# Steering drive wheel for driverless vehicles

**Who needs it and why**
- Builders of forklift AGVs and tuggers want one bolt-in unit that drives, steers and brakes a single wheel. Today they design this themselves for every vehicle.
- We supply about 400 units a year.

**Performance**
- 24 V battery. Traction 1.5 kW, 115 Nm continuous at the wheel.
- Vehicle of 1,500 kg on level floor: at least 1.25 m/s, starting at 0.4 m/s².
- 1,000 kg of vehicle weight on the mounting face.
- Steering 400 W, 220 Nm continuous, at least ±100°, a quarter turn within 1.5 s.
- Brake acts when power fails (ISO 3691-4), slows the vehicle at 1.5 m/s² or more, and holds it on a 5% ramp.

**Fit**
- Four M12 bolts on 320 x 340 mm. Mounting face 338 mm above the floor.
- Mounting footprint up to 400 x 420 mm.
- Below the face, all that swivels stays within a 320 mm circle.
- Above it, cables included: 400 mm high and 340 mm out from the steering axis.
- Mass up to 95 kg.
- The vehicle carries the inverter (120 A, 300 A for 10 s) and the servo driver. All leads end in plugs on the part that stands still.

**Use and service**
- Indoors, 0 to 40 °C, dust, floors washed now and then.
- A worn tread is changed in the vehicle without draining oil.

**Cost**
- Sale price about €3,000, so at most €1,900 to make.

**Who makes it**
- A medium-sized drive builder with turning, milling, grinding, gear cutting, welding and assembly. Foundries, forges, sheet-metal shops, extruders, moulders, heat treaters, painters and electronics firms are within reach.

**Design reasoning**

## What the floor asks of one wheel

Rolling resistance of 2% takes 1,500 × 9.81 × 0.02 = 294 N, and 0.4 m/s² takes 600 N. On a 230 mm wheel that is 894 × 0.115 = 103 Nm, inside the 115 Nm asked.

The tread carries the vehicle's 1,000 kg and the unit's own 80 kg: 10.6 kN. In a sideways skid at friction 0.7 the floor pushes with 7.4 kN. At the slewing bearing, 326 mm up, this is 2.4 kNm, the worst case for the structure.

## Where a 1.5 kW motor fits

| Layout | At the brief's limits | Verdict |
|---|---|---|
| Motor in the wheel hub, direct drive | An air gap of Ø150 x 60 at 15 kPa gives about 32 Nm of 115 | loses |
| Motor lying along the axle | From the wheel's outer face to the 320 circle is 205 mm; motor and brake need 239 | loses |
| Motor upright on the steering axis, fixed to the plate | No moving cables, but needs a bridge over the slewing ring and a running Ø72 oil seal | loses |
| Motor upright, swivelling with the wheel | Needs only cables that twist, since ±100° is enough | chosen |

The motor's nose reaches down through the slewing bearing into the gearbox lid. There an O-ring is enough, because nose and lid turn together.

Wheel size is a matter of height. The housing's head passes 6 mm over the tread, so each millimetre of wheel radius costs two of height. A 250 mm wheel would take 20 mm that the 338 mm face doesn't leave. The tread is cast polyurethane, 20 mm thick: 10,600 / (70 × 230) = 0.66 MPa.

## From 2,590 rpm to walking pace

1,500 W at 2,590 rpm is 5.5 Nm, so the wheel needs 22:1. A worm at about 78% efficiency would leave 95 Nm. A helical pair (20:90) and a spiral bevel pair (9:44) give 22:1 at about 95%: 115 Nm and 1.42 m/s.

The helical stage also carries the drive 70 mm sideways, so the crown gear sits beside the wheel. The outer wheel bearing, 40 mm bore, sits inside the wheel: the tread's middle falls within its width, so vertical load hardly bends the shaft.

The brake works on the fast shaft, where 16 Nm becomes 352 Nm at the wheel. A brake on the axle would have to give all 352 Nm itself.

## Turning a loaded wheel on the spot

The servo gives 1.27 Nm at 3,000 rpm, so 220 Nm needs about 204:1 at 85% efficiency. A bought 35:1 planetary reducer and a 24:140 gear pair of module 2 give that, and 88°/s.

| Link | Needs | Has |
|---|---|---|
| Reducer torque, peak | 440 × 24/140 = 75 Nm | 110 Nm |
| Force on its shaft, peak | 440 / 0.140 / cos 20° = 3.3 kN | 4 kN at 42 mm |

The driver must limit peak steering to 440 Nm. The drive stands in a corner of the plate, at 43°. On the plate's x axis its Ø80 body would reach 204 mm, past the 200 mm allowed.

The slewing bearing has 48 balls of 10 mm on Ø190, in gothic grooves that take thrust both ways and tilting. I estimate the skid at about 40% of its static rating. Its two rings are plain turned parts. The teeth are on a separate C45 ring, so no alloy ring needs hobbing and worn teeth are replaced alone. This serves the price.

A Ø12 pin in an arc slot of that ring stops the steering at ±115°. Two sensors read the slot's ends at ±110°.

## Five cables that must twist

Slip rings for 300 A would cost more than the ±100° justifies. Three 25 mm² phase cables (120 / 25 = 4.8 A/mm²) and two thin leads rise in upright loops from the motor to a clamp on the fixed plate, and end in panel sockets there. The servo's cables lie still on the plate.

## What 400 a year pays for

Sand patterns pay at this volume; die-casting tools don't. The housing casting has 1.2° of draft and 2.5 mm of stock on machined faces.

| Pieces | Material | Process |
|---|---|---|
| Mounting plate | S235 | laser cut, faced, milled |
| Slewing rings | 42CrMo4 | turned, hardened, ground |
| Ring gear | C45 | laser blank, turned, hobbed, induction-hardened |
| Other gears | 16MnCr5 | hobbed, or ball-milled for the bevel pair; case-hardened |
| Gearbox housing | ductile iron | sand cast |
| Side cover, wheel core | cast iron | sand cast |
| Gearbox lid | S355 | laser blank, turned, milled |
| Wheel shaft | 42CrMo4 | turned, hobbed, ground |
| Motor frame | 6063-T6 | extruded with its cooling ribs |
| Motor shields | A356 | sand cast |
| Terminal block | phenolic laminate | milled |
| Connector bracket | S235 | laser cut and bent |

The plate is 18 mm thick. At 30 mm it would add 0.096 m² × 0.012 × 7,850 = 9.0 kg and use most of the mass margin. Aluminium for the motor's frame and shields helps the same way.

A hot aluminium frame lets go of its stator: 12×10⁻⁶ × 120 × 70 K takes up the 0.1 mm shrink fit. A pin therefore holds the torque.

Bought: servo, reducer, motor packs, brake, rolling bearings, balls, seals, sensors, connectors, glands and fasteners.

## Building it up, and getting back in

1. The housing takes the wheel seal, outer bearing and shaft, then the bevel pinion in its cartridge on a depth shim.
2. Crown gear, inner bearing and side cover follow. A shim under the cover sets the preload.
3. The helical gear is shrunk on and the lid closed on two dowels.
4. Ring gear, slewing bearing and stop pin go on, then the plate with the steering reducer.
5. The finished motor is lowered and twisted into mesh. Terminals, brake, servo and cables follow.
6. The wheel comes last, on five M12 studs, and the gearbox is filled with oil.

The wheel comes off outward without touching the shaft seal. Three reducer screws are free from below; the fourth comes out through a hole in the ring gear at 100° of steer.

## Verdicts and weak spots

| Target | Verdict |
|---|---|
| 24 V, 1.5 kW, 115 Nm | 5.5 × 22 × 0.95 = 115 Nm, nothing over on an assumed 95%: losses to be measured; if short, the ratio must rise |
| 1.25 m/s; 0.4 m/s² | met: 1.42 m/s; 103 Nm for 3 s, of a 290 Nm peak |
| 1,000 kg on the face | tread at 0.66 MPa, its limit to be had from the caster; slewing bearing at an estimated 40% in a skid; shaft and plate to be worked out; to be tested |
| Steering 400 W, 220 Nm | 1.27 × 204 × 0.85 = 220 Nm only if the 85% holds; turning on the spot needs an estimated 205; both to be tested, with a higher reducer ratio if they fail |
| ±100°; quarter turn in 1.5 s | met: ±110° to the switches; about 1.1 s |
| Brake on power failure, 1.5 m/s², 5% ramp | met: springs apply it; 352 / 0.115 / 1,500 = 2.0 m/s²; four times the ramp's pull; ISO 3691-4 to be tested in the vehicle |
| Bolts; face at 338 mm | met: Ø13 holes on 320 x 340; plate top at 338 |
| Footprint 400 x 420 | met: 360 x 380 |
| 320 circle below | met: 284, at the ring gear |
| 400 high, 340 out | brake top at 242; loops laid to 302 high and 300 out, an estimated 352 high in use; reach in use to be worked out; to be tested |
| 95 kg | about 80 kg estimated; to be weighed |
| Inverter current; plugs on the fixed part | plugs met: nine sockets on the bracket; heating at 300 A to be tested |
| Dust, washing, 0 to 40 °C | gearbox, slewing bearing and terminal box are sealed, the steering gears lie open; to be tested |
| Tread change without draining | met: the wheel leaves its studs outside the seal |
| €1,900 to make | not costed, to be done before release; served by sand castings, the extruded frame, laser blanks, the separate ring gear and cables instead of slip rings |

Still open:
- The bevel flanks come close to their limit in a brake stop: an estimated 1,450 of 1,500 MPa. This must be worked out with the brake's highest torque; over the limit, the brake must be weaker, for which 2.0 m/s² leaves room: the face, at 0.3 of the cone distance, can't grow.
- The phase cables twist by an estimated 351° a metre of their 360°; the loops need more length, or a firm sum. The brake lead passes the servo by only 3 to 6 mm, so its length matters and needs a tolerance.
- An unbraked hit on the steering stop at full speed would overload the reducer. The vehicle must use the limit switches, which the buyer hasn't confirmed yet; otherwise the stop needs a buffer.
- The housing clears the floor by 25 mm, less as the tread wears; the buyer must say if the floors allow it.
- The copper index tab lies under one bearing screw and settles, so that screw needs retightening. The tab must become steel.

design.py (build123d, millimetres) builds the pieces and their assembly, and ends with product, the parts list, where each made piece names the folder of its shop programs. Its other words: bodies: what moves as one, the first standing still; joins: how the copies of a body hold; joints: a tree, each at 0 in the pose drawn; stops: copies that meet at the end of a range; couples: gears, screws, belts and cables; cables: drawn only; order: each copy with the way it comes from, and how far; show: about six seconds of the product at work; stands: false if it is held, hung or bolted down; mounted: what a wall, door or bench holds; part_of: the larger machine; carries: the load of its use; yearly: how many are made in a year; spec: the ratings, loads, sizes and flows of such a product; drives: what moves each axis; tools: tool points with their payload; unit: two parts of one bought reducer or screw. Part 1 of 4:

FILE: design.py
"""Vertical AGV steering drive wheel: 1.5 kW AC traction at 22:1, 400 W servo steering at 204:1, 24 V."""

from collections import namedtuple
from functools import cache
from math import acos, asin, atan, cos, degrees, hypot, log, pi, radians, sin, sqrt, tan

from build123d import *


# ---------------------------------------------------------------- sizes

Gear = namedtuple("Gear", "module teeth helix shift backlash")
Bevel = namedtuple("Bevel", "teeth hand addendum dedendum flank thickness")  # in modules; flank: how deep the involute goes
Key = namedtuple("Key", "width height length depth")  # DIN 6885 A; depth: of the seat in the shaft
Gland = namedtuple("Gland", "thread pitch length flats height")
Taper = namedtuple("Taper", "bore outside width cone cup rollers")  # ISO 355

PITCH = {3: 0.5, 4: 0.7, 5: 0.8, 6: 1, 8: 1.25, 10: 1.5, 12: 1.75}
CLEAR = {3: 3.4, 4: 4.5, 5: 5.5, 6: 6.6, 8: 9, 10: 11, 12: 13}
DOWEL_OVER = 0.018  # a hardened dowel of 12 mm, over size
K5 = 0.01  # a bearing's seat on a shaft, over size
SLIP = 0.04  # a hub's seat, or a spigot in a bored hole, under size
KEYED = 0.02
SPIGOT = 0.1  # a wide turned spigot in a turned or milled seat, under size
LOOSE = 0.15  # a pilot that a ring of screws backs up, under size
N7 = 0.03  # a bearing cup's seat, under size
TIGHT = 0.04  # steel shrunk on steel, over size
HOT_TIGHT = 0.1  # aluminium shrunk on steel, over size: it grips until the frame is 70 K warmer
DRAFT, CAST_STOCK = 1.2, 2.5
SUNK_HEAD = 2.24  # ISO 10642, in diameters

STEER = -3
WHEEL_TURN = -6
STEER_RANGE = 115

# Mounting plate
PLATE_X, PLATE_Y, PLATE_T = 360, 380, 18
PLATE_TOP = 338
PLATE_Z = PLATE_TOP - PLATE_T
OPENING_D = 214
CHASSIS_X, CHASSIS_Y = 320, 340
TRACK_R = 118  # ring screws, stop pin, limit sensors and zero pin share this circle
RING_SCREW_ANGLES = [3 + 60 * k for k in range(6)]
STOP_ANGLE, STOP_PIN_D, STOP_PIN_L, STOP_HOLE_L = 93, 12, 32, 10.5  # the stop pin is shut in between a blind hole and its slot
LIMIT_ANGLES = [STOP_ANGLE + 8, STOP_ANGLE - 8]
ZERO_ANGLE, DOWEL_D = 168, 8
BOND_R, BOND_ANGLE = 135, 126  # M8 for the chassis' bonding strap
CLIP_SPOT, CLIP_D, CLIP_REACH = (140, 66), 19, 18  # holds the servo's two cables on the plate

# Slewing bearing
BALL_D, BALLS, RACE_R, RACE_Z = 10, 48, 95, 326
RACE_ARC = 5.22  # radius of each half of the gothic groove
RACE_PLAY = 0.02
SPACER_D, SPACER_T, SPACER_WEB = 8, 5, 2.35  # cupped on both sides: the train is 4 short of the race
OUTER_D, OUTER_BORE, OUTER_FLANGE_T, OUTER_BODY_H = 260, 192, 12, 17
INNER_D, INNER_BORE, INNER_H = 188, 124, 34
RING_SEAL_D, RING_SEAL_T, RING_SEAL_Z = 196, 2, (-10.5, 13)
PLUG_D, PLUG_ANGLE, PLUG_PIN_D, PLUG_PIN_R, PLUG_PIN_L = 11, 33, 3, 103.5, 16
NIPPLE_ANGLE, NIPPLE_TAP = 18, 7  # the nipple stands upright through the plate
CHANNEL_D, CHANNEL_Z, CHANNEL_PLUG, CHANNEL_TAP = 3, -6.5, 5, 6.5  # leads its grease to the race; a set screw shuts the outer end
STACK_R, STACK_ANGLES, STACK_DOWEL_ANGLE = 76, [60 + 40 * k for k in range(8)], 320
STACK_PILOT_D, STACK_PILOT_H, STACK_SINK, STACK_SINK_D, FLANGE_TAP = 132, 3, 10.5, 15, 15

# Steering gears
RING_GEAR = Gear(2, 140, 0, 0, 0.2)
STEER_PINION = Gear(2, 24, 0, 0, 0.1)
STEER_CENTRES = RING_GEAR.module * (RING_GEAR.teeth + STEER_PINION.teeth) / 2
RING_GEAR_Z, RING_GEAR_T = 287, 18
INNER_Z = RING_GEAR_Z + RING_GEAR_T
SLOT_W, SLOT_DEPTH = 13, 8  # stop slot
SLOT_HALF = STEER_RANGE - degrees((SLOT_W - STOP_PIN_D) / 2 / TRACK_R)
STEER_PINION_Z, STEER_PINION_T, STEER_PINION_H, STEER_HUB_D = 288, 20, 30, 40
STEER_KEY = Key(8, 7, 25, 4)

# Steering drive: an 80 mm planetary reducer (pilot 60, 4 x M6 on 70, shaft 25) and an 80-frame servo (pilot 70, 4 holes on 90, shaft 19)
DRIVE_ANGLE = -43
REDUCER_D, REDUCER_PILOT, REDUCER_PCD, REDUCER_SHAFT = 80, 60, 70, 25
REDUCER_ANGLES = [0, 90, 180, 270]  # its screws go in from under the plate
REDUCER_BEARING, REDUCER_CONE_Z, REDUCER_COLLAR_D = Taper(25, 47, 15, 15, 11.5, 19), (-16, 24), 30  # two 32005 back to back, the lower in the pilot
ACCESS_R, ACCESS_NOTCH_D = STEER_CENTRES - REDUCER_PCD / 2, 13  # the innermost screw's head lies in a notch of the outer ring
ACCESS_STEER, ACCESS_D = 100, 11
REDUCER_FOOT_H, REDUCER_BARREL_TOP, REDUCER_NECK_TOP, REDUCER_H = 14, 74, 89, 114
REDUCER_RING_D, REDUCER_STAGES = 63, (5, 7)  # pitch circle of the ring; ratios of the output and input stage
REDUCER_STAGE_Z = (34, 58)
SERVO_SQUARE, SERVO_PILOT, SERVO_PCD, SERVO_SHAFT = 80, 70, 90, 19
SERVO_FLANGE_T, SERVO_BODY_TOP, SERVO_CASE_H, SERVO_CAP_D, SERVO_CAP_H = 8, 77, 89, 68, 33
SERVO_SOCKETS, SERVO_PLUG_D, SERVO_CABLE_D = [(9, 62), (-15, 62)], (28, 16), (13, 6)  # power and encoder

# Wheel: pilot 45, 5 x M12 on 75
WHEEL_D, WHEEL_W, CORE_D = 230, 75, 190
AXLE_Z = WHEEL_D / 2
HUB_X, HUB_T, HUB_FACE_D, DISH_D, RIM_Z = -38.5, 14, 122, 154, -6.5
PILOT_D, STUD_R, STUD_L, STUD_END = 45, 37.5, 35, 12
STUD_ANGLES, JACK_ANGLES = [72 * k for k in range(5)], [36, 252]
TREAD_TAPER, TREAD_EDGE = 2.5, 2.5
RIM_GROOVES, RIM_GROOVE_W, RIM_GROOVE_D = [4 + 16 * k for k in range(4)], 6, 187  # key the tread

# Wheel shaft and its stack, along x from the steering axis
OUTER_BEARING, INNER_BEARING = Taper(40, 80, 19.75, 18, 16, 17), Taper(35, 72, 18.25, 17, 15, 17)
SHAFT_FLANGE_D, SHAFT_FLANGE_T = 100, 14
WHEEL_SEAL = (48, 68, 8)
WHEEL_SEAL_X, OUTER_CUP_X = -19, -10
CONE_X = OUTER_CUP_X + OUTER_BEARING.width
CROWN_HUB_X, CROWN_PILOT_X, CROWN_BACK_X, CROWN_HUB_D = 40, 54, 95, 54
SPLINE, SPLINE_X, SPLINE_RUN_OUT, SHAFT_TAP = Gear(1, 37, 0, 0.3, 0.06), (70, 93.5), 65, 21
SHAFT_END_X = CROWN_BACK_X + INNER_BEARING.cone - 0.5
SHIM_T = 0.5

# Spiral bevel pair. Its gaps are ball-milled, not generated. The hardened pair is lapped together
BEVEL_MODULE, BEVEL_FACE, BEVEL_PRESSURE, BEVEL_SPIRAL, BEVEL_CROWNING = 3, 20, 25, 30, 0.01
BEVEL_PINION, CROWN = Bevel(9, -1, 1.15, 0.85, 0.4, 1.85), Bevel(44, 1, 0.6, 1.32, 1, 1.21)
CONE_DISTANCE = BEVEL_MODULE * hypot(BEVEL_PINION.teeth, CROWN.teeth) / 2
MEAN_DISTANCE = CONE_DISTANCE - BEVEL_FACE / 2
PINION_BEARING = Taper(25, 52, 16.25, 15, 13, 15)
LOWER_CONE_Z, CARTRIDGE_Z = 201, 245
UPPER_CONE_Z = CARTRIDGE_Z - PINION_BEARING.cup + PINION_BEARING.width
CARTRIDGE_D, CARTRIDGE_L, CARTRIDGE_FLANGE_D, CARTRIDGE_FLANGE_T = 62, 42, 96, 5
CARTRIDGE_SPOTS = [(x, y) for x in (-14, 14) for y in (-37, 37)]
PINION_NECK_D, PINION_COLLAR_D, PINION_THREAD = 21, 34, (17, 1)

# Helical pair
OFFSET = 70
HELICAL_MODULE, HELICAL_TEETH, HELICAL_SHIFT = 1.25, (20, 90), 0.3
HELIX = degrees(acos(HELICAL_MODULE * sum(HELICAL_TEETH) / 2 / OFFSET))
MOTOR_PINION, HELICAL_GEAR = (Gear(HELICAL_MODULE, teeth, side * HELIX, side * HELICAL_SHIFT, 0.08) for teeth, side in zip(HELICAL_TEETH, (1, -1)))
MESH_Z, MOTOR_PINION_T, HELICAL_T = 260, 20, 18
MOTOR_PINION_BORE, HELICAL_BORE = 12, 20
MOTOR_KEY, HELICAL_KEY = Key(4, 4, 16, 2.5), Key(6, 6, 18, 3.5)

# Gearbox housing, about the axle
BODY_R, BODY_X, WAIST_X, WAIST_R, SUMP = 82, (40, 96), (62, 77), 78.5, 8
HEAD_UNDER, HEAD_FLOOR = 121, 128
TOP_COVER_Z, TOP_COVER_T, TOP_COVER_D, TOP_COVER_X = 273, 14, 248, 14
HEAD_TOP = TOP_COVER_Z - AXLE_Z  # metal to metal, on a film of anaerobic flange sealant
HEAD_FRONT, HEAD_SHOULDER, HEAD_REAR = (-52, 40), 4, (119, 49)
GUSSET_T, GUSSET_H = 10, 20  # under the head, each side of the wheel
BULGE_R, GEAR_ROOM_R, COLUMN_R, COLUMN_Z = 68, 61.5, 36.5, 83
BOSS_X, BOSS_D = -22.5, (98, 110)
COVER_X, COVER_D, COVER_T, COVER_PILOT_D, COVER_PILOT_L = 99, 160, 6, 136, 6
COVER_H, COVER_BOSS_D, COVER_DOME_D, COVER_FLOOR_Z = 27, 88, 124, 22
COVER_SCREW_R, COVER_SCREW_ANGLES, COVER_JACK_ANGLES = 74.5, [22.5 + 45 * k for k in range(8)], [0, 180]
LID_SPOTS = [(x, side * y) for x, y in ((-40, 32), (10, 73), (53, 73), (96, 65)) for side in (1, -1)]
LID_DOWEL_SPOTS = [(84, 72), (-16, -54)]
LID_HOLE_SPOT, LID_SLOT_SPOT = LID_DOWEL_SPOTS
LID_SLOT_L, LID_SLOT_W, LID_SLOT_BAND = 9, DOWEL_D + SLIP, 0.02  # the band: plus or minus, on the width
LID_SINK, LID_SINK_D, NUT_ROOM = 8.5, 14, (36, 8)
LID_RELIEF, LID_TAP = 8, 21.5  # the threads begin deep down, so that the screws stretch
DRAIN_X, OIL_PLUG = sum(WAIST_X) / 2, (12, 1.5)
FILL_Z = 143  # filled until it runs out here, the oil covers both pinion bearings and wets the helical teeth
# The breather's riser opens over the helical gear's dry face, which shields it, and ends on the motor's flange, 100 over the oil
BREATHER_R, BREATHER_ANGLE, BREATHER_L = 82, 17, 80

# Traction motor
DUST_RING_D, DUST_RING_T = 200, 2
FLANGE_Z = INNER_Z + INNER_H + DUST_RING_T
FLANGE_D, FLANGE_T, FLANGE_SCREW_R = 180, 14, 82
FLANGE_SCREW_ANGLES = [20 + 120 * k + side * 18 for k in range(3) for side in (-1, 1)]
NOTCH_ANGLES, NOTCH_W, NOTCH_R, NOTCH_CORNER = [194, 60], 30, 75, 6
NOSE_D, NOSE_L = 72, FLANGE_Z - TOP_COVER_Z
FRAME_Z, FRAME_L, FRAME_D, FRAME_ROOT_D = FLANGE_Z + FLANGE_T, 145, 145, 131
RIBS, RIB_W, FRAME_TURN = 44, 4, -40
PAD_GAPS = [23, 43]  # gaps between ribs that are filled to take screws
TIE_R, TIE_ANGLES, TIE_NOTCH, TIE_L = 68.3, [0, 90, 180, 270], (14, 11), 180
SHIELD_Z, SHIELD_D, SHIELD_H, SHIELD_FLOOR, SPIGOT_H = FRAME_Z + FRAME_L, 147, 27, 5, 3
STATOR_D, STATOR_BORE, STATOR_Z, STATOR_L, FRAME_STEP_D = 120, 70, 380, 90, 118
STATOR_PIN_D, STATOR_PIN_L, STATOR_PIN_X, STATOR_PIN_Z = 5, 16, -11, 450  # takes the torque when the frame is hot
ROTOR_BORE, AIR_GAP = 32, 0.35
MOTOR_BEARING, MOTOR_BEARING_Z = (25, 52, 15), (290, 506)
MOTOR_SEAL = (24, 47, 7)
NOSE_RING_Z = 282
SHAFT_Z, SHAFT_TOP = MESH_Z - MOTOR_PINION_T / 2, 553
MAGNET_Z, MAGNET_D, MAGNET_BORE, MAGNET_T = 495, 72, 30, 5
BOARD_R, BOARD_SPAN, BOARD_T, BOARD_SCREW_R, BOARD_SCREW_ANGLES = (28, 52), 100, 1.6, 45, [52, 128]
EARTH_Z, EARTH_SIGN_Z, LABEL_Z = 432, 400, (472, 479)

# Brake: 3 x M6 on 112
BRAKE_Z, BRAKE_D, BRAKE_H, BRAKE_SCREW_R, BRAKE_SCREW_ANGLES = SHIELD_Z + SHIELD_H, 125, 53, 56, [30, 150, 270]
COUNTERPLATE_T, DISC_T, ARMATURE_T, BRAKE_GAP, BRAKE_SINK, BRAKE_BORE = 6, 9, 9, 0.3, 7, 44
BRAKE_BODY_Z = COUNTERPLATE_T + DISC_T + BRAKE_GAP + ARMATURE_T  # the brake stands released, as when its coil has power
HUB_Z, HUB_L, HUB_BORE, HUB_KEY = 529, 20, 20, Key(6, 6, 16, 3.5)

# Terminal box
PAD_Y, PAD_W, ROD_SLOT_W = 71, 68, 6
BLOCK_W, BLOCK_T, BLOCK_Z, BLOCK_WALLS, BLOCK_FLOOR, BLOCK_CORNER = 86, 32, (405, 499), (5, 6), 5, 8
BLOCK_GASKET, LID_GASKET, TERMINAL_LID_T = (1, 0.85), (2, 1.4), 2  # the gaskets free and squeezed
STUD_Z, STUD_X, LUG_T, LUG_L, STUD_NUT_H, TERMINAL_NUT_H = 429, [-24, 0, 24], 2, 28, 4, 6.8
PLINTH_T, PLINTH_END, HEAD_SLOT, HEAD_SINK = 10, 13, (21, 13.2), 5.6
WINDOW_X, WINDOW_Z, WINDOW_D, LEAD_WAY = [-17, 17], 480, 18, (32, 22)
BLOCK_SCREWS = [(side * x, z) for x, z in ((12, 416), (30, 489)) for side in (-1, 1)]
TERMINAL_LID_INSET, TERMINAL_LID_TAP = 5, 11
PHASE_D, TAIL_D, LEAD_D = 10, 6.5, 5
PHASE_GLAND, PHASE_GLAND_Z, LEAD_GLAND, LEAD_X, LEAD_Z = Gland(16, 1.5, 8, 19, 22), 21, Gland(8, 1.25, 6, 11, 14), 12, 8

# Index tab, home sensor and connector bracket
TAB_ANGLE, TAB_W, TAB_R, TAB_T = RING_SCREW_ANGLES[4], 28, (102, 130), 1.5
SENSOR_THREAD, SENSOR_L, SENSOR_GAP = (12, 1), 70, 1
HOME_ANGLE, HOME_Z, HOME_R, HOME_BLOCK, HOME_SCREW_Y = 50, 11, 139, (14, 40, 22), [-14, 14]
BRACKET_ANGLE, BRACKET_R, BRACKET_W, BRACKET_H, BRACKET_FOOT, BRACKET_T = 47, 200, 114, 105, 44, 3
BRACKET_BEND, BRACKET_CORNER, BRACKET_SCREW_X, BRACKET_SCREW_Y = 3, 4, -33, [-24, 24]
SOCKET_D, SERVO_SOCKET_D, SIGNAL_D, ELBOW_L = 20, 28, 16, 20
PHASE_SOCKETS, LEAD_SOCKETS = [(-36, 71), (0, 71), (36, 71)], [(-13, 45), (13, 45)]  # the ends of the five loops
SERVO_SOCKET, SIGNAL_SOCKETS = (-38, 27), [(-5, 21), (19, 21), (43, 21)]
CLAMP_W, CLAMP_H, CLAMP_T, CLAMP_Z, CLAMP_SCREW_Y, CLAMP_GRIP = 92, 12, 14, 99, [-23, 23], 0.1  # it squeezes each cable by a tenth
LOOP, BRAKE_LOOP, LOOP_BEND = (635, 295), (625, 230), 65  # how high and how far out the loops are laid, steering straight ahead


# ---------------------------------------------------------------- helpers

def polar(r, angle):
    return (r * cos(radians(angle)), r * sin(radians(angle)))


def circle_of(r, angles):
    return [polar(r, a) for a in angles]


def at_height(spots, z):
    return [(x, y, z) for x, y in spots]


def radial(r, angle, z):
    """A plane at radius r whose normal points away from the axis."""
    return Plane((*polar(r, angle), z), x_dir=(0, 0, -1), z_dir=(*polar(1, angle), 0))


def section(*corners):
    """Half a turned piece, from corners (diameter, z); a third value is a chamfer, or a radius if negative."""
    spots = [Vector(c[0] / 2, c[1]) for c in corners]
    points, rounds = [], []
    for k, (corner, spot) in enumerate(zip(corners, spots)):
        size = corner[2] if len(corner) > 2 else 0
        if size > 0:
            points += [spot + (other - spot).normalized() * size for other in (spots[k - 1], spots[(k + 1) % len(spots)])]
        else:
            points.append(spot)
            rounds += [(spot, -size)] if size else []
    with BuildSketch(Plane.XZ) as half:
        with BuildLine():
            Polyline(*points, close=True)
        make_face()
        for spot, radius in rounds:
            fillet(half.vertices().sort_by_distance(spot)[0], radius)
    return half.sketch


def ring_section(bore, outside, z0, z1, edge=0):
    return section((bore, z0, edge if bore else 0), (outside, z0, edge), (outside, z1, edge), (bore, z1, edge if bore else 0))


def sink(d, depth):
    """A blind hole, down from each place."""
    Cylinder(d / 2, depth, align=(Align.CENTER, Align.CENTER, Align.MAX), mode=Mode.SUBTRACT)


def tapped(d, depth, pitch=None):
    """A blind thread, drilled three pitches deeper."""
    pitch = pitch or PITCH[d]
    sink(d, depth)
    sink(d - pitch, depth + 3 * pitch)


def post(d, height, mode=Mode.ADD):
    Cylinder(d / 2, height, align=(Align.CENTER, Align.CENTER, Align.MIN), mode=mode)


def hexagon(across, z):
    with BuildSketch(Plane.XY.offset(z)) as flats:
        RegularPolygon(across / 2, 6, major_radius=False)
    return flats.sketch


def key_seat(key, shaft_d, z):
    """The outline of a key seat on the +x side of a shaft, on its floor."""
    with BuildSketch(Plane.YZ.offset(shaft_d / 2 - key.depth)) as seat:
        with Locations((0, z)):
            SlotOverall(key.length, key.width, rotation=90)
    return seat.sketch


def keyway_top(key, bore):
    return bore / 2 - key.depth + key.height + 0.3


def keyway(key, bore, z0, z1):
    with Locations((0, 0, z0)):
        Box(keyway_top(key, bore), key.width, z1 - z0, align=(Align.MIN, Align.CENTER, Align.MIN), mode=Mode.SUBTRACT)


def pitch_r(gear):
    return gear.module * gear.teeth / 2 / cos(radians(gear.helix))


def tip_d(gear):
    return round(2 * (pitch_r(gear) + gear.module * (1 + gear.shift)), 2)


def root_d(gear):
    return 2 * (pitch_r(gear) - gear.module * (1.25 - gear.shift))


def half_tooth(gear, r):
    """Half the angle that a tooth takes up at radius r."""
    normal = radians(20)
    across = atan(tan(normal) / cos(radians(gear.helix)))
    there = acos(min(pitch_r(gear) * cos(across) / r, 1))
    thickness = (pi / 2 + 2 * gear.shift * tan(normal)) / gear.teeth - gear.backlash / 2 / pitch_r(gear)
    return degrees(thickness + tan(across) - across - tan(there) + there)


def gear_outline(gear, z=0, turn=0):
    """Involute teeth, the first on the x axis."""
    tip, root, step = tip_d(gear) / 2, root_d(gear) / 2, 360 / gear.teeth
    base = pitch_r(gear) * cos(atan(tan(radians(20)) / cos(radians(gear.helix))))
    low = max(root, base)
    radii = [low + (tip - low) * f for f in ((0, 0.5, 1) if base < root else (0, 0.1, 0.3, 0.6, 1))]
    flank, edges = Edge.make_spline if base > root else lambda p: Edge.make_three_point_arc(*p), []
    for k in range(gear.teeth):
        spot = lambda r, a: Vector(*polar(r, turn + k * step + a), z)
        up, down = ([spot(r, side * half_tooth(gear, r)) for r in radii[::-side]] for side in (-1, 1))
        foot = half_tooth(gear, low)
        edges += [flank(up), Edge.make_three_point_arc(up[-1], spot(tip, 0), down[0]), flank(down)]
        edges.append(Edge.make_three_point_arc(spot(root, foot), spot(root, step / 2), spot(root, step - foot)))
        if base > root:
            edges += [Edge.make_line(spot(root, -foot), up[0]), Edge.make_line(down[-1], spot(root, foot))]
    return Face(Wire(edges))


def helical_teeth(gear, width):
    """Helical teeth about z = 0."""
    twist = degrees(width * tan(radians(gear.helix)) / pitch_r(gear))
    return Solid.extrude_linear_with_rotation(gear_outline(gear, -width / 2, -twist / 2), (0, 0, -width / 2), (0, 0, width), twist)


def cone_angle(bevel, height=0):
    """From the axis to the cone that lies so many modules over the pitch cone, in radians."""
    return asin(BEVEL_MODULE * bevel.teeth / 2 / CONE_DISTANCE) + atan(height * BEVEL_MODULE / CONE_DISTANCE)


def cone_corner(bevel, height, distance):
    """(diameter, z) of that cone, where it meets the back cone at this distance from the apex."""
    angle = cone_angle(bevel, height)
    reach = distance / cos(angle - cone_angle(bevel))
    return (2 * reach * sin(angle), reach * cos(angle))


def spiral(bevel, distance):
    """How far a gap has wound round the axis at this distance from the apex, in radians."""
    return bevel.hand * tan(radians(BEVEL_SPIRAL)) * log(distance / MEAN_DISTANCE) / sin(cone_angle(bevel))


def cone_ray(angle, around):
    return Vector(sin(angle) * cos(around), sin(angle) * sin(around), cos(angle))


def bevel_plane(bevel, distance):
    """Square to the pitch cone in the middle of the first gap; its y axis points to the tips."""
    around = spiral(bevel, distance)
    along = cone_ray(cone_angle(bevel), around)
    return Plane(along * distance, x_dir=(sin(around), -cos(around), 0), z_dir=along)


def bevel_gap(bevel, distance):
    """The first gap where it crosses that plane: a spherical involute from tip to root, the round root, the other involute, and the gap's mouth."""
    pitch, along = cone_angle(bevel), bevel_plane(bevel, distance).z_dir
    base = asin(sin(pitch) * cos(radians(BEVEL_PRESSURE)))
    involute = lambda a: acos(cos(a) / cos(base)) / sin(base) - acos(tan(base) / tan(a))
    crowning = BEVEL_CROWNING * (2 * (distance - MEAN_DISTANCE) / BEVEL_FACE) ** 2 / (distance * sin(pitch))
    half = (pi - bevel.thickness) / bevel.teeth + crowning - involute(pitch)

    def spot(angle, around):
        reach = distance
        for _ in range(3):
            ray = cone_ray(angle, around + spiral(bevel, reach))
            reach = distance / ray.dot(along)
        return ray * reach

    cones = [cone_angle(bevel, -bevel.flank + (bevel.addendum + 0.08 + bevel.flank) * f) for f in (0, 0.17, 0.39, 0.67, 1)]
    left, right = ([spot(a, side * (half + involute(a))) for a in cones] for side in (1, -1))
    root = Edge.make_three_point_arc(left[0], spot(cone_angle(bevel, -bevel.dedendum), 0), right[0])
    runs = left[::-1], [root @ (k / 4) for k in range(5)], right, [right[-1], spot(cone_angle(bevel, bevel.addendum + 0.2), 0), left[-1]]
    return [Edge.make_spline(run, parameters=list(range(len(run)))) for run in runs]


def bevel_cutter(bevel):
    """One gap, from before the toe to past the heel."""
    return Solid.make_loft([Wire(bevel_gap(bevel, MEAN_DISTANCE + (BEVEL_FACE + 4) * (k / 4 - 0.5))) for k in range(5)])


def race_centre(side, z, way):
    off = (RACE_ARC - BALL_D / 2 - RACE_PLAY) * cos(pi / 4)
    return (RACE_R - side * off, z + way * off)


def raceway(side, z):
    """The gothic groove of the outer (1) or inner (-1) ring."""
    with BuildSketch(Plane.XZ) as groove:
        for way, mode in ((1, Mode.ADD), (-1, Mode.INTERSECT)):
            with Locations(race_centre(side, z, way)):
                Circle(RACE_ARC, mode=mode)
    return groove.sketch


# ---------------------------------------------------------------- plate and steering

DRIVE_SPOT = polar(STEER_CENTRES, DRIVE_ANGLE)
CHASSIS_SPOTS = [(x * CHASSIS_X / 2, y * CHASSIS_Y / 2) for x, y in ((1, 1), (-1, 1), (-1, -1), (1, -1))]
CORNERS = [45, 135, 225, 315]
REDUCER_SPOTS = [(DRIVE_SPOT[0] + x, DRIVE_SPOT[1] + y) for x, y in circle_of(REDUCER_PCD / 2, [DRIVE_ANGLE + a for a in REDUCER_ANGLES])]
HOME_SPOTS = [tuple(Vector(HOME_R, y).rotate(Axis.Z, HOME_ANGLE))[:2] for y in HOME_SCREW_Y]
BRACKET_SPOTS = [tuple(Vector(BRACKET_R + BRACKET_SCREW_X, y).rotate(Axis.Z, BRACKET_ANGLE))[:2] for y in BRACKET_SCREW_Y]
CLIP_SCREW_SPOT = (CLIP_SPOT[0] + CLIP_REACH, CLIP_SPOT[1])
NIPPLE_SPOT, BREATHER_SPOT = polar(TRACK_R, NIPPLE_ANGLE), polar(BREATHER_R, BREATHER_ANGLE)


def make_mounting_plate():
    with BuildPart() as plate:
        with BuildSketch():
            Rectangle(PLATE_X, PLATE_Y)
            Circle(OPENING_D / 2, mode=Mode.SUBTRACT)
        extrude(amount=PLATE_T)
        for d, spots in (
            (CLEAR[12], CHASSIS_SPOTS),
            (CLEAR[10], circle_of(TRACK_R, RING_SCREW_ANGLES)),
            (SENSOR_THREAD[0], circle_of(TRACK_R, LIMIT_ANGLES)),
            (DOWEL_D, [polar(TRACK_R, ZERO_ANGLE)]),
            (8, [polar(BOND_R, BOND_ANGLE)]),
            (REDUCER_PILOT, [DRIVE_SPOT]),
            (CLEAR[6], REDUCER_SPOTS),
            (CLEAR[8], [NIPPLE_SPOT]),
            (5, HOME_SPOTS + [CLIP_SCREW_SPOT]),
            (6, BRACKET_SPOTS),
        ):
            with Locations(*spots):
                Hole(d / 2)
        with Locations(Plane((*polar(TRACK_R, STOP_ANGLE), 0), z_dir=(0, 0, -1))):
            sink(STOP_PIN_D, STOP_HOLE_L)
        chamfer(plate.faces().sort_by(Axis.Z)[0].edges().filter_by(GeomType.CIRCLE).sort_by(SortBy.RADIUS)[-1], 0.5)
    return plate.part


def outer_ring_section():
    seals = [c for z in RING_SEAL_Z[::-1] for c in ((OUTER_BORE, z + RING_SEAL_T), (RING_SEAL_D, z + RING_SEAL_T), (RING_SEAL_D, z), (OUTER_BORE, z))]
    return section((OUTER_BORE, -OUTER_FLANGE_T, 0.5), (OUTER_D, -OUTER_FLANGE_T, 1), (OUTER_D, 0, 0.5), (OPENING_D - LOOSE, 0),
                   (OPENING_D - LOOSE, OUTER_BODY_H, 1), (OUTER_BORE, OUTER_BODY_H, 0.5), *seals)


def make_outer_ring():
    with BuildPart() as ring:
        revolve(outer_ring_section())
        revolve(raceway(1, RACE_Z - PLATE_Z), mode=Mode.SUBTRACT)
        for d, angles in ((10, RING_SCREW_ANGLES), (STOP_PIN_D, [STOP_ANGLE]), (CLEAR[12], LIMIT_ANGLES), (DOWEL_D, [ZERO_ANGLE])):
            with Locations(*circle_of(TRACK_R, angles)):
                sink(d, OUTER_FLANGE_T)
        with Locations(radial(OPENING_D / 2, PLUG_ANGLE, RACE_Z - PLATE_Z)):
            sink(PLUG_D, OPENING_D / 2 - RACE_R)
        with Locations((*polar(PLUG_PIN_R, PLUG_ANGLE), OUTER_BODY_H)):
            sink(PLUG_PIN_D, PLUG_PIN_L + 5)
        with Locations(radial(OUTER_D / 2, NIPPLE_ANGLE, CHANNEL_Z)):
            tapped(CHANNEL_PLUG, CHANNEL_TAP)
            sink(CHANNEL_D, OUTER_D / 2 - RACE_R)
        with Locations(NIPPLE_SPOT):
            tapped(6, NIPPLE_TAP)
        with Locations(polar(ACCESS_R, DRIVE_ANGLE)):
            sink(ACCESS_NOTCH_D, OUTER_FLANGE_T)
    return ring.part


def inner_ring_section():
    return section((INNER_BORE, -STACK_PILOT_H, 0.5), (STACK_PILOT_D - LOOSE, -STACK_PILOT_H, 0.5), (STACK_PILOT_D - LOOSE, 0), (INNER_D, 0, 1),
                   (INNER_D, INNER_H, 1), (INNER_BORE, INNER_H, 1))


def make_inner_ring():
    with BuildPart() as ring:
        revolve(inner_ring_section())
        revolve(raceway(-1, RACE_Z - INNER_Z), mode=Mode.SUBTRACT)
        with Locations(*at_height(circle_of(STACK_R, STACK_ANGLES), INNER_H)):
            CounterBoreHole(CLEAR[8] / 2, STACK_SINK_D / 2, STACK_SINK)
        with Locations(*at_height(circle_of(FLANGE_SCREW_R, FLANGE_SCREW_ANGLES), INNER_H)):
            tapped(8, FLANGE_TAP)
        with Locations(polar(STACK_R, STACK_DOWEL_ANGLE)):
            Hole(DOWEL_D / 2)
        with Locations(BREATHER_SPOT):
            Hole(CLEAR[8] / 2)
    return ring.part


PLUG_L, PLUG_END_R, PLUG_RELIEF = 10, OUTER_BORE / 2 + 0.5, 0.2
PLUG_GROOVE_Z, PLUG_PIN_Z = RACE_R + PLUG_RELIEF - PLUG_END_R, PLUG_PIN_R - PLUG_END_R


def loading_plug_section():
    return ring_section(0, PLUG_D - SLIP, 0, PLUG_L, 0.3)


def make_loading_plug():
    """Its inner end, at z = 0, carries the raceway on, a little relieved."""
    with BuildPart() as plug:
        revolve(loading_plug_section())
        with Locations(Plane((0, 0, PLUG_GROOVE_Z), z_dir=(0, 1, 0))):
            Hole(BALL_D / 2)
        with Locations(Plane((0, 0, PLUG_PIN_Z), z_dir=(1, 0, 0))):
            Hole(PLUG_PIN_D / 2)
    return plug.part


def ring_gear_section():
    return section((STACK_PILOT_D, 0, 0.5), (tip_d(RING_GEAR), 0), (tip_d(RING_GEAR), RING_GEAR_T), (STACK_PILOT_D, RING_GEAR_T, 0.5))


def make_ring_gear():
    with BuildPart() as gear:
        extrude(gear_outline(RING_GEAR), RING_GEAR_T, dir=(0, 0, 1))
        revolve(section((0, 0), (STACK_PILOT_D + 1, 0), (STACK_PILOT_D, 0.5), (STACK_PILOT_D, RING_GEAR_T - 0.5), (STACK_PILOT_D + 1, RING_GEAR_T), (0, RING_GEAR_T)), mode=Mode.SUBTRACT)
        with BuildSketch(Plane.XY.offset(RING_GEAR_T)):
            with BuildLine(mode=Mode.PRIVATE) as track:
                CenterArc((0, 0), TRACK_R, STOP_ANGLE - SLOT_HALF, 2 * SLOT_HALF)
            SlotArc(track.edge(), SLOT_W)
        extrude(amount=-SLOT_DEPTH, mode=Mode.SUBTRACT)
        with Locations(*circle_of(STACK_R, STACK_ANGLES), BREATHER_SPOT):
            Hole(CLEAR[8] / 2)
        with Locations(polar(ACCESS_R, DRIVE_ANGLE - ACCESS_STEER)):
            Hole(ACCESS_D / 2)
        with Locations(polar(STACK_R, STACK_DOWEL_ANGLE), polar(TRACK_R, ZERO_ANGLE)):
            Hole(DOWEL_D / 2)
    return gear.part


def steering_pinion_section():
    return section((REDUCER_SHAFT, 0, 0.5), (tip_d(STEER_PINION), 0), (tip_d(STEER_PINION), STEER_PINION_T), (STEER_HUB_D, STEER_PINION_T),
                   (STEER_HUB_D, STEER_PINION_H, 1), (REDUCER_SHAFT, STEER_PINION_H, 0.5))


def make_steering_pinion():
    with BuildPart() as pinion:
        extrude(gear_outline(STEER_PINION), STEER_PINION_H, dir=(0, 0, 1))
        revolve(steering_pinion_section(), mode=Mode.INTERSECT)
        keyway(STEER_KEY, REDUCER_SHAFT, 0, STEER_PINION_H)
    return pinion.part


END_WASHERS = {"steering": (6, 32, 4.5), "motor": (4, 20, 4), "wheel": (10, 44, 7.5)}  # screw, outside, thickness


def end_washer_section(kind):
    screw, outside, thickness = END_WASHERS[kind]
    head = SUNK_HEAD * screw
    return section((CLEAR[screw], 0), (outside, 0, 0.3), (outside, thickness, 0.5), (head, thickness), (CLEAR[screw], thickness - (head - CLEAR[screw]) / 2))


def make_steering_washer():
    with BuildPart() as washer:
        revolve(end_washer_section("steering"))
    return washer.part


def make_motor_washer():
    with BuildPart() as washer:
        revolve(end_washer_section("motor"))
    return washer.part


def make_shaft_washer():
    with BuildPart() as washer:
        revolve(end_washer_section("wheel"))
    return washer.part


def make_dust_ring():
    """Covers the bearing's gap and sets the motor's height."""
    with BuildPart() as ring:
        with BuildSketch():
            Circle(DUST_RING_D / 2)
            Circle(INNER_BORE / 2, mode=Mode.SUBTRACT)
            with Locations(*circle_of(FLANGE_SCREW_R, FLANGE_SCREW_ANGLES), BREATHER_SPOT):
                Circle(CLEAR[8] / 2, mode=Mode.SUBTRACT)
        extrude(amount=DUST_RING_T)
    return ring.part


def make_index_tab():
    """The fixed mark against which straight ahead is scribed on the dust ring."""
    with BuildPart() as tab:
        with BuildSketch():
            with Locations((sum(TAB_R) / 2 - TRACK_R, 0)):
                RectangleRounded(TAB_R[1] - TAB_R[0], TAB_W, 1.5)
            Circle(CLEAR[10] / 2, mode=Mode.SUBTRACT)
        extrude(amount=TAB_T)
    return tab.part


def make_sensor_block():
    with BuildPart() as block:
        Box(*HOME_BLOCK, align=(Align.CENTER, Align.CENTER, Align.MIN))
        with Locations(*[(0, y) for y in HOME_SCREW_Y]):
            Hole(CLEAR[5] / 2)
        with Locations(radial(0, 0, HOME_Z)):
            Hole(SENSOR_THREAD[0] / 2)
    return block.part


BRACKET_HOLES = [(SOCKET_D, PHASE_SOCKETS), (SERVO_SOCKET_D, [SERVO_SOCKET]), (SIGNAL_D, LEAD_SOCKETS + SIGNAL_SOCKETS), (CLEAR[5], [(y, CLAMP_Z) for y in CLAMP_SCREW_Y])]


def make_connector_bracket():
    """The upright's inner face lies at x = 0, the foot points inward."""
    toe = BRACKET_T - BRACKET_FOOT
    with BuildPart() as bracket:
        with BuildSketch(Plane.XZ) as angle:
            Polygon((toe, 0), (BRACKET_T, 0), (BRACKET_T, BRACKET_H), (0, BRACKET_H), (0, BRACKET_T), (toe, BRACKET_T), align=None)
            fillet(angle.vertices().sort_by_distance((0, BRACKET_T))[0], BRACKET_BEND)
            fillet(angle.vertices().sort_by_distance((BRACKET_T, 0))[0], BRACKET_BEND + BRACKET_T)
        extrude(amount=BRACKET_W / 2, both=True)
        fillet(bracket.edges().filter_by(Axis.X).group_by(Axis.Z)[-1] + bracket.edges().filter_by(Axis.Z).group_by(Axis.X)[0], BRACKET_CORNER)
        with Locations(*[(BRACKET_SCREW_X, y) for y in BRACKET_SCREW_Y]):
            Hole(CLEAR[6] / 2)
        for d, spots in BRACKET_HOLES:
            with Locations(*[Plane((0, y, z), z_dir=(1, 0, 0)) for y, z in spots]):
                Hole(d / 2)
    return bracket.part


def make_cable_clamp():
    """One of the two halves that hold the five loops over their sockets; they meet on z = 0."""
    with BuildPart() as clamp:
        Box(CLAMP_W, CLAMP_H, CLAMP_T, align=(Align.CENTER, Align.CENTER, Align.MIN))
        with BuildSketch(Plane.XZ):
            for d, sockets in ((PHASE_D, PHASE_SOCKETS), (LEAD_D, LEAD_SOCKETS)):
                with Locations(*[(x, -CLAMP_GRIP * d / 2 - 0.1) for x, _ in sockets]):
                    Circle(d / 2 + 0.1)
        extrude(amount=CLAMP_H, both=True, mode=Mode.SUBTRACT)
        with Locations(*[(x, 0) for x in CLAMP_SCREW_Y]):
            Hole(CLEAR[5] / 2)
    return clamp.part


# ---------------------------------------------------------------- gearbox

def mirrored(points):
    return points + [(x, -y) for x, y in points[::-1] if y]


def lean(run):
    return run * tan(radians(DRAFT))


def head_plan(z):
    """The outline of the housing's head."""
    (front, front_y), (rear, rear_y) = HEAD_FRONT, HEAD_REAR
    waist = [(WAIST_X[0] - 1, BODY_R), (WAIST_X[0] + 2, WAIST_R), (WAIST_X[1] - 2, WAIST_R), (WAIST_X[1] + 1, BODY_R)]
    with BuildSketch(Plane.XY.offset(z)) as plan:
        with BuildLine():
            Polyline(*mirrored([(front - lean(front_y), 0), (front, front_y), (HEAD_SHOULDER, BODY_R), *waist, (BODY_X[1] - 3, BODY_R), (rear + 2, rear_y)]), close=True)
        make_face()
        with Locations((OFFSET, 0)):
            Circle(BULGE_R)
        fillet([v for v in plan.vertices() if v.X < HEAD_SHOULDER + 1 and abs(v.Y) > 1], 8)
    return plan.sketch


def gear_room_plan(z):
    with BuildSketch(Plane.XY.offset(z)) as plan:
        with BuildLine():
            Polyline(*mirrored([(-36, 18), (12, 63), (OFFSET + 14, 63)]), close=True)
        make_face()
        fillet(plan.vertices(), 10)
        with Locations((OFFSET, 0)):
            Circle(GEAR_ROOM_R)
    return plan.sketch


def u_outline(x, r):
    with BuildSketch(Plane.YZ.offset(x)) as outline:
        with BuildLine():
            Polyline((r, -SUMP), (r, HEAD_FLOOR), (-r, HEAD_FLOOR), (-r, -SUMP))
            ThreePointArc((-r, -SUMP), (0, -r - SUMP), (r, -SUMP))
        make_face()
    return outline.sketch


def along_x(half):
    """A section about z, laid about the axle."""
    return Rot(0, 90, 0) * half


def housing_outside(stock=0):
    """The casting without its hollows, parted on y = 0; stock lies on the two joint faces and the nose."""
    front, rear = BODY_X
    top, crown = HEAD_TOP + stock, lean(BODY_R) if stock else 0
    stations = [(front - 2, BODY_R - 5), (front + 3, BODY_R), (WAIST_X[0] - 1, BODY_R), (WAIST_X[0] + 2, WAIST_R),
                (WAIST_X[1] - 2, WAIST_R), (WAIST_X[1] + 1, BODY_R), (rear - 3, BODY_R), (rear + 2, BODY_R - 5)]
    with BuildPart() as body:
        loft([u_outline(x, r) for x, r in stations], ruled=True)
        with BuildSketch():
            Polygon(*mirrored([(rear + lean(BODY_R), 0), (rear, BODY_R + 1), (front, BODY_R + 1), (front - lean(BODY_R), 0)]), align=None)
        extrude(amount=2 * HEAD_TOP, both=True, mode=Mode.INTERSECT)
    with BuildPart() as head:
        extrude(head_plan(HEAD_UNDER), top + 5 - HEAD_UNDER, dir=(0, 0, 1))
        with BuildSketch(Plane.YZ):
            Polygon((0, HEAD_UNDER), (BODY_R + 1, HEAD_UNDER + lean(BODY_R)), (BODY_R + 1, top), (0, top + crown), (-BODY_R - 1, top), (-BODY_R - 1, HEAD_UNDER + lean(BODY_R)), align=None)
        extrude(amount=2 * HEAD_TOP, both=True, mode=Mode.INTERSECT)
    with BuildPart() as column:
        with BuildSketch(Plane.XZ):
            Polygon((0, COLUMN_Z - lean(COLUMN_R)), (COLUMN_R - 2, COLUMN_Z), (COLUMN_R, COLUMN_Z + 2), (COLUMN_R, HEAD_FLOOR), (0, HEAD_FLOOR), align=None)
        revolve()
    with BuildPart() as bosses:
        nose, seat, tip = BOSS_X - stock, COVER_X + stock, BOSS_X - CAST_STOCK - lean(BODY_R) - 0.1
        revolve(along_x(section((0, tip), (BOSS_D[0], tip, -3), (BOSS_D[1], front - 7), (BOSS_D[1] + 14, front), (0, front))), Axis.X)
        revolve(along_x(ring_section(0, COVER_D + 1, rear - 6, seat + 3)), Axis.X)
        with BuildSketch():
            Polygon(*mirrored([(seat + crown, 0), (seat, BODY_R), (nose, BODY_R), (nose - crown, 0)]), align=None)
        extrude(amount=BODY_R, both=True, mode=Mode.INTERSECT)
    with BuildPart() as outside:
        add(body.part)
        add(head.part)
        add(bosses.part)
        with Locations((OFFSET, 0, 0)):
            add(column.part)
        with BuildSketch(Plane.XZ.offset(BODY_R - GUSSET_T)):
            Polygon((HEAD_SHOULDER + 3, HEAD_UNDER + 3), (HEAD_SHOULDER + 3, HEAD_UNDER), (front + 4, HEAD_UNDER - GUSSET_H), (front + 4, HEAD_UNDER + 3), align=None)
        mirror(extrude(amount=GUSSET_T, dir=(0, -1, 0), taper=DRAFT))
    return outside.part


CROWN_ROOM_X, CROWN_ROOM_D, BORE_DEPTH_X = 47, 138, 77
SEAT_END_X = OUTER_CUP_X + OUTER_BEARING.cup + 2
CARTRIDGE_SEAT_Z = CARTRIDGE_Z - SHIM_T - AXLE_Z
CARTRIDGE_FLOOR_Z = CARTRIDGE_Z - CARTRIDGE_L - SHIM_T - AXLE_Z
CONE_ROOM = (46, 3)  # under the pinion's lower cone
PAD_D = CARTRIDGE_FLANGE_D + 2


def housing_room(stock, prints=0):
    """The cored hollow, with stock in the bores; prints carry it on past the three openings."""
    lip, seal, cup, pilot = WHEEL_SEAL[1] - 10, WHEEL_SEAL[1] - 2 * stock, OUTER_BEARING.outside - 2 * stock, COVER_PILOT_D - 2 * stock
    relief = OUTER_BEARING.outside + 3
    with BuildPart() as room:
        extrude(gear_room_plan(HEAD_FLOOR), HEAD_TOP + 5 + prints - HEAD_FLOOR, dir=(0, 0, 1))
        with Locations((OFFSET, 0, CARTRIDGE_SEAT_Z + stock)):
            sink(PAD_D - 4, 10)
        with Locations((OFFSET, 0, CARTRIDGE_FLOOR_Z + stock)):
            post(CARTRIDGE_D - 2 * stock, HEAD_TOP - CARTRIDGE_FLOOR_Z - 10)
        with Locations((OFFSET, 0, 50)):
            post(PINION_COLLAR_D + 7, 50)
        revolve(along_x(section((0, BOSS_X - 5 - prints), (lip, BOSS_X - 5 - prints), (lip, WHEEL_SEAL_X + stock), (seal, WHEEL_SEAL_X + stock), (seal, OUTER_CUP_X + stock),
                                (cup, OUTER_CUP_X + stock), (cup, SEAT_END_X), (relief, SEAT_END_X + 4), (relief, CROWN_ROOM_X - 5), (relief + 10, CROWN_ROOM_X),
                                (CROWN_ROOM_D, CROWN_ROOM_X, -4), (CROWN_ROOM_D, BORE_DEPTH_X + 2), (pilot, BORE_DEPTH_X + 5), (pilot, COVER_X + 5 + prints), (0, COVER_X + 5 + prints))), Axis.X)
        with BuildSketch(Plane.YZ.offset(CROWN_ROOM_X)):  # sump
            with Locations((0, -SUMP)):
                Circle(CROWN_ROOM_D / 2 - 1)
        extrude(amount=BORE_DEPTH_X - CROWN_ROOM_X)
        with BuildSketch(Plane.XY.offset(10)):  # oil ways each side of the pinion
            with Locations((CROWN_ROOM_X + 16, 60), (CROWN_ROOM_X + 16, -60)):
                RectangleRounded(30, 22, 5)
        extrude(amount=HEAD_FLOOR - 9.5)
    return room.part


def make_housing():
    with BuildPart() as housing:
        add(housing_outside())
        add(housing_room(CAST_STOCK), mode=Mode.SUBTRACT)
        seal, cup = WHEEL_SEAL[1], OUTER_BEARING.outside - N7
        revolve(along_x(section((0, WHEEL_SEAL_X), (seal, WHEEL_SEAL_X), (seal, OUTER_CUP_X - 0.5), (seal + 1, OUTER_CUP_X), (cup, OUTER_CUP_X), (cup, SEAT_END_X + 5), (0, SEAT_END_X + 5))), Axis.X, mode=Mode.SUBTRACT)
        revolve(along_x(section((0, BORE_DEPTH_X), (COVER_PILOT_D, BORE_DEPTH_X), (COVER_PILOT_D, COVER_X - 0.8), (COVER_PILOT_D + 1.6, COVER_X), (0, COVER_X))), Axis.X, mode=Mode.SUBTRACT)
        with Locations(*[Plane((COVER_X, y, z), z_dir=(1, 0, 0)) for y, z in circle_of(COVER_SCREW_R, COVER_SCREW_ANGLES)]):
            tapped(6, 12)
        with Locations((OFFSET, 0, CARTRIDGE_SEAT_Z)):
            post(PAD_D, 10, Mode.SUBTRACT)
            sink(CARTRIDGE_D, CARTRIDGE_SEAT_Z - CARTRIDGE_FLOOR_Z)
            sink(CONE_ROOM[0], CARTRIDGE_SEAT_Z - CARTRIDGE_FLOOR_Z + CONE_ROOM[1])
            with Locations(*CARTRIDGE_SPOTS):
                tapped(6, 12)
        with Locations(*at_height(LID_SPOTS, HEAD_TOP)):
            tapped(8, LID_TAP)
            sink(CLEAR[8], LID_RELIEF)
        with Locations(*at_height(LID_DOWEL_SPOTS, HEAD_TOP)):
            sink(DOWEL_D, 15)
        with Locations(Plane((DRAIN_X, 0, -BODY_R - SUMP), z_dir=(0, 0, -1))):
            sink(OIL_PLUG[0], 16)
        with Locations(back_face(DRAIN_X, FILL_Z, BODY_R)):
            sink(OIL_PLUG[0], 22)
    return housing.part


TOP_COVER_SWING = TOP_COVER_D + 2 * TOP_COVER_X + 1


BLIND_ANGLES, BLIND_TAP, BLIND_DEPTH = [60, 300, 340], 10.5, 12.5
OPEN_ANGLES = [a for a in STACK_ANGLES if a not in BLIND_ANGLES]


def top_cover_section():
    pilot, top = STACK_PILOT_D - LOOSE, TOP_COVER_T + STACK_PILOT_H
    return section((NOSE_D, 0, 2), (TOP_COVER_SWING, 0), (TOP_COVER_SWING, TOP_COVER_T), (pilot, TOP_COVER_T), (pilot, top, 0.5), (NOSE_D, top, 1))


LID_SLOT = Plane(LID_SLOT_SPOT, x_dir=Vector(LID_HOLE_SPOT) - Vector(LID_SLOT_SPOT))

def lid_slot():
    """The dowel slot's outline, on the joint face."""
    with BuildSketch(LID_SLOT) as slot:
        SlotOverall(LID_SLOT_L, LID_SLOT_W)
    return slot.sketch


def make_top_cover():
    with BuildPart() as cover:
        with Locations((TOP_COVER_X, 0)):
            post(TOP_COVER_D, 2 * TOP_COVER_T)
        revolve(top_cover_section(), mode=Mode.INTERSECT)
        with Locations(Plane((OFFSET, 0, 0), z_dir=(0, 0, -1))):
            sink(*NUT_ROOM)
        with Locations(*at_height(LID_SPOTS, TOP_COVER_T)):
            CounterBoreHole(CLEAR[8] / 2, LID_SINK_D / 2, LID_SINK)
        with Locations(*circle_of(STACK_R, OPEN_ANGLES), BREATHER_SPOT, LID_HOLE_SPOT):
            Hole(4)
        extrude(lid_slot(), TOP_COVER_T + STACK_PILOT_H, mode=Mode.SUBTRACT)
        with Locations(*at_height(circle_of(STACK_R, BLIND_ANGLES), TOP_COVER_T)):
            sink(8, BLIND_TAP)
            sink(8 - PITCH[8], BLIND_DEPTH)
        with Locations((*polar(STACK_R, STACK_DOWEL_ANGLE), TOP_COVER_T)):
            sink(DOWEL_D, 10)
    return cover.part


COVER_SHIM, CARTRIDGE_SHIM = (COVER_PILOT_D + 1, COVER_D), (CARTRIDGE_D + 1, CARTRIDGE_FLANGE_D - 2)
COVER_FACE_X = COVER_X + SHIM_T
COVER_CUP_Z, COVER_POCKET_D = CROWN_BACK_X + INNER_BEARING.width - COVER_FACE_X, INNER_BEARING.outside - 10
COVER_GROOVE = (COVER_PILOT_D - 3, -4.6, -1.9)  # for an O-ring of 2 mm cord
COVER_RECESS = (COVER_PILOT_D - 9, 3)  # in which the crown gear's back runs


def side_cover_section():
    pilot, (groove, g0, g1), floor, cup = COVER_PILOT_D - SPIGOT, COVER_GROOVE, COVER_FLOOR_Z, INNER_BEARING.outside - N7
    mouth, depth = COVER_RECESS
    return section((cup, depth - COVER_PILOT_L, 1), (mouth - depth, depth - COVER_PILOT_L), (mouth, -COVER_PILOT_L), (pilot, -COVER_PILOT_L, 0.5),
                   (pilot, g0), (groove, g0), (groove, g1), (pilot, g1), (pilot, 0), (COVER_D, 0, 0.5), (COVER_D, COVER_T, 1), (COVER_DOME_D, COVER_T, -4),
                   (COVER_BOSS_D, COVER_H, -4), (0, COVER_H), (0, floor), (COVER_POCKET_D - 1, floor, -2), (COVER_POCKET_D, COVER_CUP_Z), (cup, COVER_CUP_Z))


def make_side_cover():
    with BuildPart() as cover:
        revolve(side_cover_section())
        with Locations(*circle_of(COVER_SCREW_R, COVER_SCREW_ANGLES)):
            Hole(CLEAR[6] / 2)
        with Locations(*circle_of(COVER_SCREW_R, COVER_JACK_ANGLES)):  # two of its own screws jack it off
            Hole(3)
    return cover.part


def make_cover_shim():
    """Lies under the cover's flange, and sets the wheel bearings' preload."""
    with BuildPart() as shim:
        revolve(ring_section(*COVER_SHIM, 0, SHIM_T))
        with Locations(*circle_of(COVER_SCREW_R, COVER_SCREW_ANGLES + COVER_JACK_ANGLES)):
            Hole(CLEAR[6] / 2)
    return shim.part


def make_cartridge_shim():
    """Sets the bevel pinion's depth."""
    with BuildPart() as shim:
        revolve(ring_section(*CARTRIDGE_SHIM, 0, SHIM_T))
        with Locations(*CARTRIDGE_SPOTS):
            Hole(CLEAR[6] / 2)
    return shim.part


def wheel_shaft_section():
    """From the face that bears the wheel."""
    z = lambda x: x - HUB_X
    seat, end, neck = OUTER_BEARING.bore, INNER_BEARING.bore + K5, INNER_BEARING.bore - 0.4
    shoulder = z(CONE_X - OUTER_BEARING.cone)
    return section((0, -HUB_T + 0.5), (PILOT_D - LOOSE, -HUB_T + 0.5, 1), (PILOT_D - LOOSE, 0), (SHAFT_FLANGE_D, 0, 0.5), (SHAFT_FLANGE_D, SHAFT_FLANGE_T, 0.5),
                   (WHEEL_SEAL[0] + 6, SHAFT_FLANGE_T), (WHEEL_SEAL[0], SHAFT_FLANGE_T + 3), (WHEEL_SEAL[0], shoulder, 0.8), (seat + K5, shoulder), (seat + K5, z(CONE_X) - 1), (seat - 0.6, z(CONE_X)),
                   (seat - 0.6, z(CROWN_HUB_X) - 1), (seat - SLIP, z(CROWN_HUB_X)), (seat - SLIP, z(CROWN_PILOT_X) - 4), (neck, z(CROWN_PILOT_X) + 1),
                   (neck, z(SPLINE_X[0]) - 5), (tip_d(SPLINE), z(SPLINE_X[0])), (tip_d(SPLINE), z(SPLINE_X[1]), 0.8), (end, z(SPLINE_X[1])), (end, z(SHAFT_END_X), 1), (0, z(SHAFT_END_X)))


def make_wheel_shaft():
    start = SPLINE_RUN_OUT - HUB_X
    with BuildPart() as shaft:
        revolve(wheel_shaft_section())
        with BuildPart(Plane.XY.offset(start), mode=Mode.SUBTRACT):
            post(SHAFT_FLANGE_D, SPLINE_X[1] - HUB_X - start)
            extrude(gear_outline(SPLINE, start), SPLINE_X[1] - HUB_X - start, dir=(0, 0, 1), mode=Mode.SUBTRACT)
        with Locations(*at_height(circle_of(STUD_R, STUD_ANGLES), SHAFT_FLANGE_T)):
            sink(12, SHAFT_FLANGE_T)
        with Locations((0, 0, SHAFT_END_X - HUB_X)):
            tapped(10, SHAFT_TAP)
        revolve(section((0, -HUB_T + 0.5), (6, -HUB_T + 0.5), (0, -HUB_T + 3.5)), mode=Mode.SUBTRACT)  # centre hole
    return shaft.part


def shaft_spacer_section():
    """Faced to length to set the bevel pair's backlash."""
    return ring_section(OUTER_BEARING.bore + 0.2, 50, 0, CROWN_HUB_X - CONE_X, 0.5)


def make_shaft_spacer():
    with BuildPart() as spacer:
        revolve(shaft_spacer_section())
    return spacer.part


CROWN_BORE = root_d(SPLINE) + 0.4
CROWN_TOE = cone_corner(CROWN, CROWN.addendum, CONE_DISTANCE - BEVEL_FACE)
CROWN_WEB_Z, CROWN_WEB_FILLET = 14, 2  # the recess in which the pinion's toe runs


def spline_hole():
    """The corners of the broach for the crown gear's hub."""
    broach, step = SPLINE._replace(backlash=-0.06), 360 / SPLINE.teeth
    radii = [CROWN_BORE / 2 - 0.1, pitch_r(SPLINE) + 0.3, tip_d(SPLINE) / 2 + 0.1]
    return [polar(r, k * step + side * half_tooth(broach, r)) for k in range(SPLINE.teeth) for side in (-1, 1) for r in radii[::-side]]


def crown_gear_section():
    """About the apex of the pitch cones."""
    heel, tip, under = CONE_DISTANCE, CROWN.addendum, -CROWN.dedendum - 0.5
    hub, pilot, back = (x - OFFSET for x in (CROWN_HUB_X, CROWN_PILOT_X, CROWN_BACK_X))
    rim = cone_corner(CROWN, under, heel)
    return section((OUTER_BEARING.bore, hub, 0.8), (CROWN_HUB_D, hub, 0.5), (CROWN_HUB_D, CROWN_TOE[1]), CROWN_TOE, cone_corner(CROWN, tip, heel),
                   rim, (rim[0] - 8, back), (CROWN_BORE, back, 0.5), (CROWN_BORE, SPLINE_X[0] - OFFSET), (OUTER_BEARING.bore + 1, SPLINE_X[0] - OFFSET - 3),
                   (OUTER_BEARING.bore + 1, pilot + 2), (OUTER_BEARING.bore, pilot))


def make_crown_gear():
    with BuildPart() as gear:
        revolve(crown_gear_section())
        revolve(section((CROWN_HUB_D, 0), (CROWN_TOE[0], 0), (CROWN_TOE[0], CROWN_WEB_Z, -CROWN_WEB_FILLET), (CROWN_HUB_D, CROWN_WEB_Z, -CROWN_WEB_FILLET)), mode=Mode.SUBTRACT)
        with PolarLocations(0, CROWN.teeth):
            add(bevel_cutter(CROWN), mode=Mode.SUBTRACT)
        with BuildSketch():
            Polygon(*spline_hole(), align=None)
        extrude(amount=CROWN_BACK_X - OFFSET, both=True, mode=Mode.SUBTRACT)
    return gear.part


HELICAL_TOP = MESH_Z + HELICAL_T / 2
HELICAL_KEY_Z = (UPPER_CONE_Z + HELICAL_TOP) / 2 - 1.5
PINION_TOP, THREAD_RELIEF_D, PINION_NUT_H = HELICAL_TOP + 10, 15.4, 7.6


def pinion_neck():
    """Its corners, from the heel's tip to the collar."""
    root = cone_corner(BEVEL_PINION, -BEVEL_PINION.dedendum - 0.2, CONE_DISTANCE)[1]
    return [cone_corner(BEVEL_PINION, BEVEL_PINION.addendum, CONE_DISTANCE), (PINION_NECK_D, root), (PINION_NECK_D, root + 4), (PINION_COLLAR_D, LOWER_CONE_Z - AXLE_Z - 5)]


def bevel_pinion_section():
    """From the apex of the pitch cones."""
    toe = CONE_DISTANCE - BEVEL_FACE
    z = lambda height: height - AXLE_Z
    seat, cone, thread, relief = PINION_BEARING.bore + K5, PINION_BEARING.cone, PINION_THREAD[0], THREAD_RELIEF_D
    front = cone_corner(BEVEL_PINION, BEVEL_PINION.addendum, toe)
    return section((0, front[1]), front, *pinion_neck(),
                   (PINION_COLLAR_D, z(LOWER_CONE_Z), 0.3), (seat, z(LOWER_CONE_Z)), (seat, z(LOWER_CONE_Z) + cone - 1),
                   (seat - 0.6, z(LOWER_CONE_Z) + cone), (seat - 0.6, z(UPPER_CONE_Z) - cone - 1), (seat, z(UPPER_CONE_Z) - cone), (seat, z(UPPER_CONE_Z) - 1, 0.5),
                   (HELICAL_BORE + KEYED, z(UPPER_CONE_Z) - 1), (HELICAL_BORE + KEYED, z(HELICAL_TOP) - 2, 0.5), (relief, z(HELICAL_TOP) - 2), (relief, z(HELICAL_TOP) + 1),
                   (thread, z(HELICAL_TOP) + 1), (thread, z(PINION_TOP), 0.8), (0, z(PINION_TOP)))
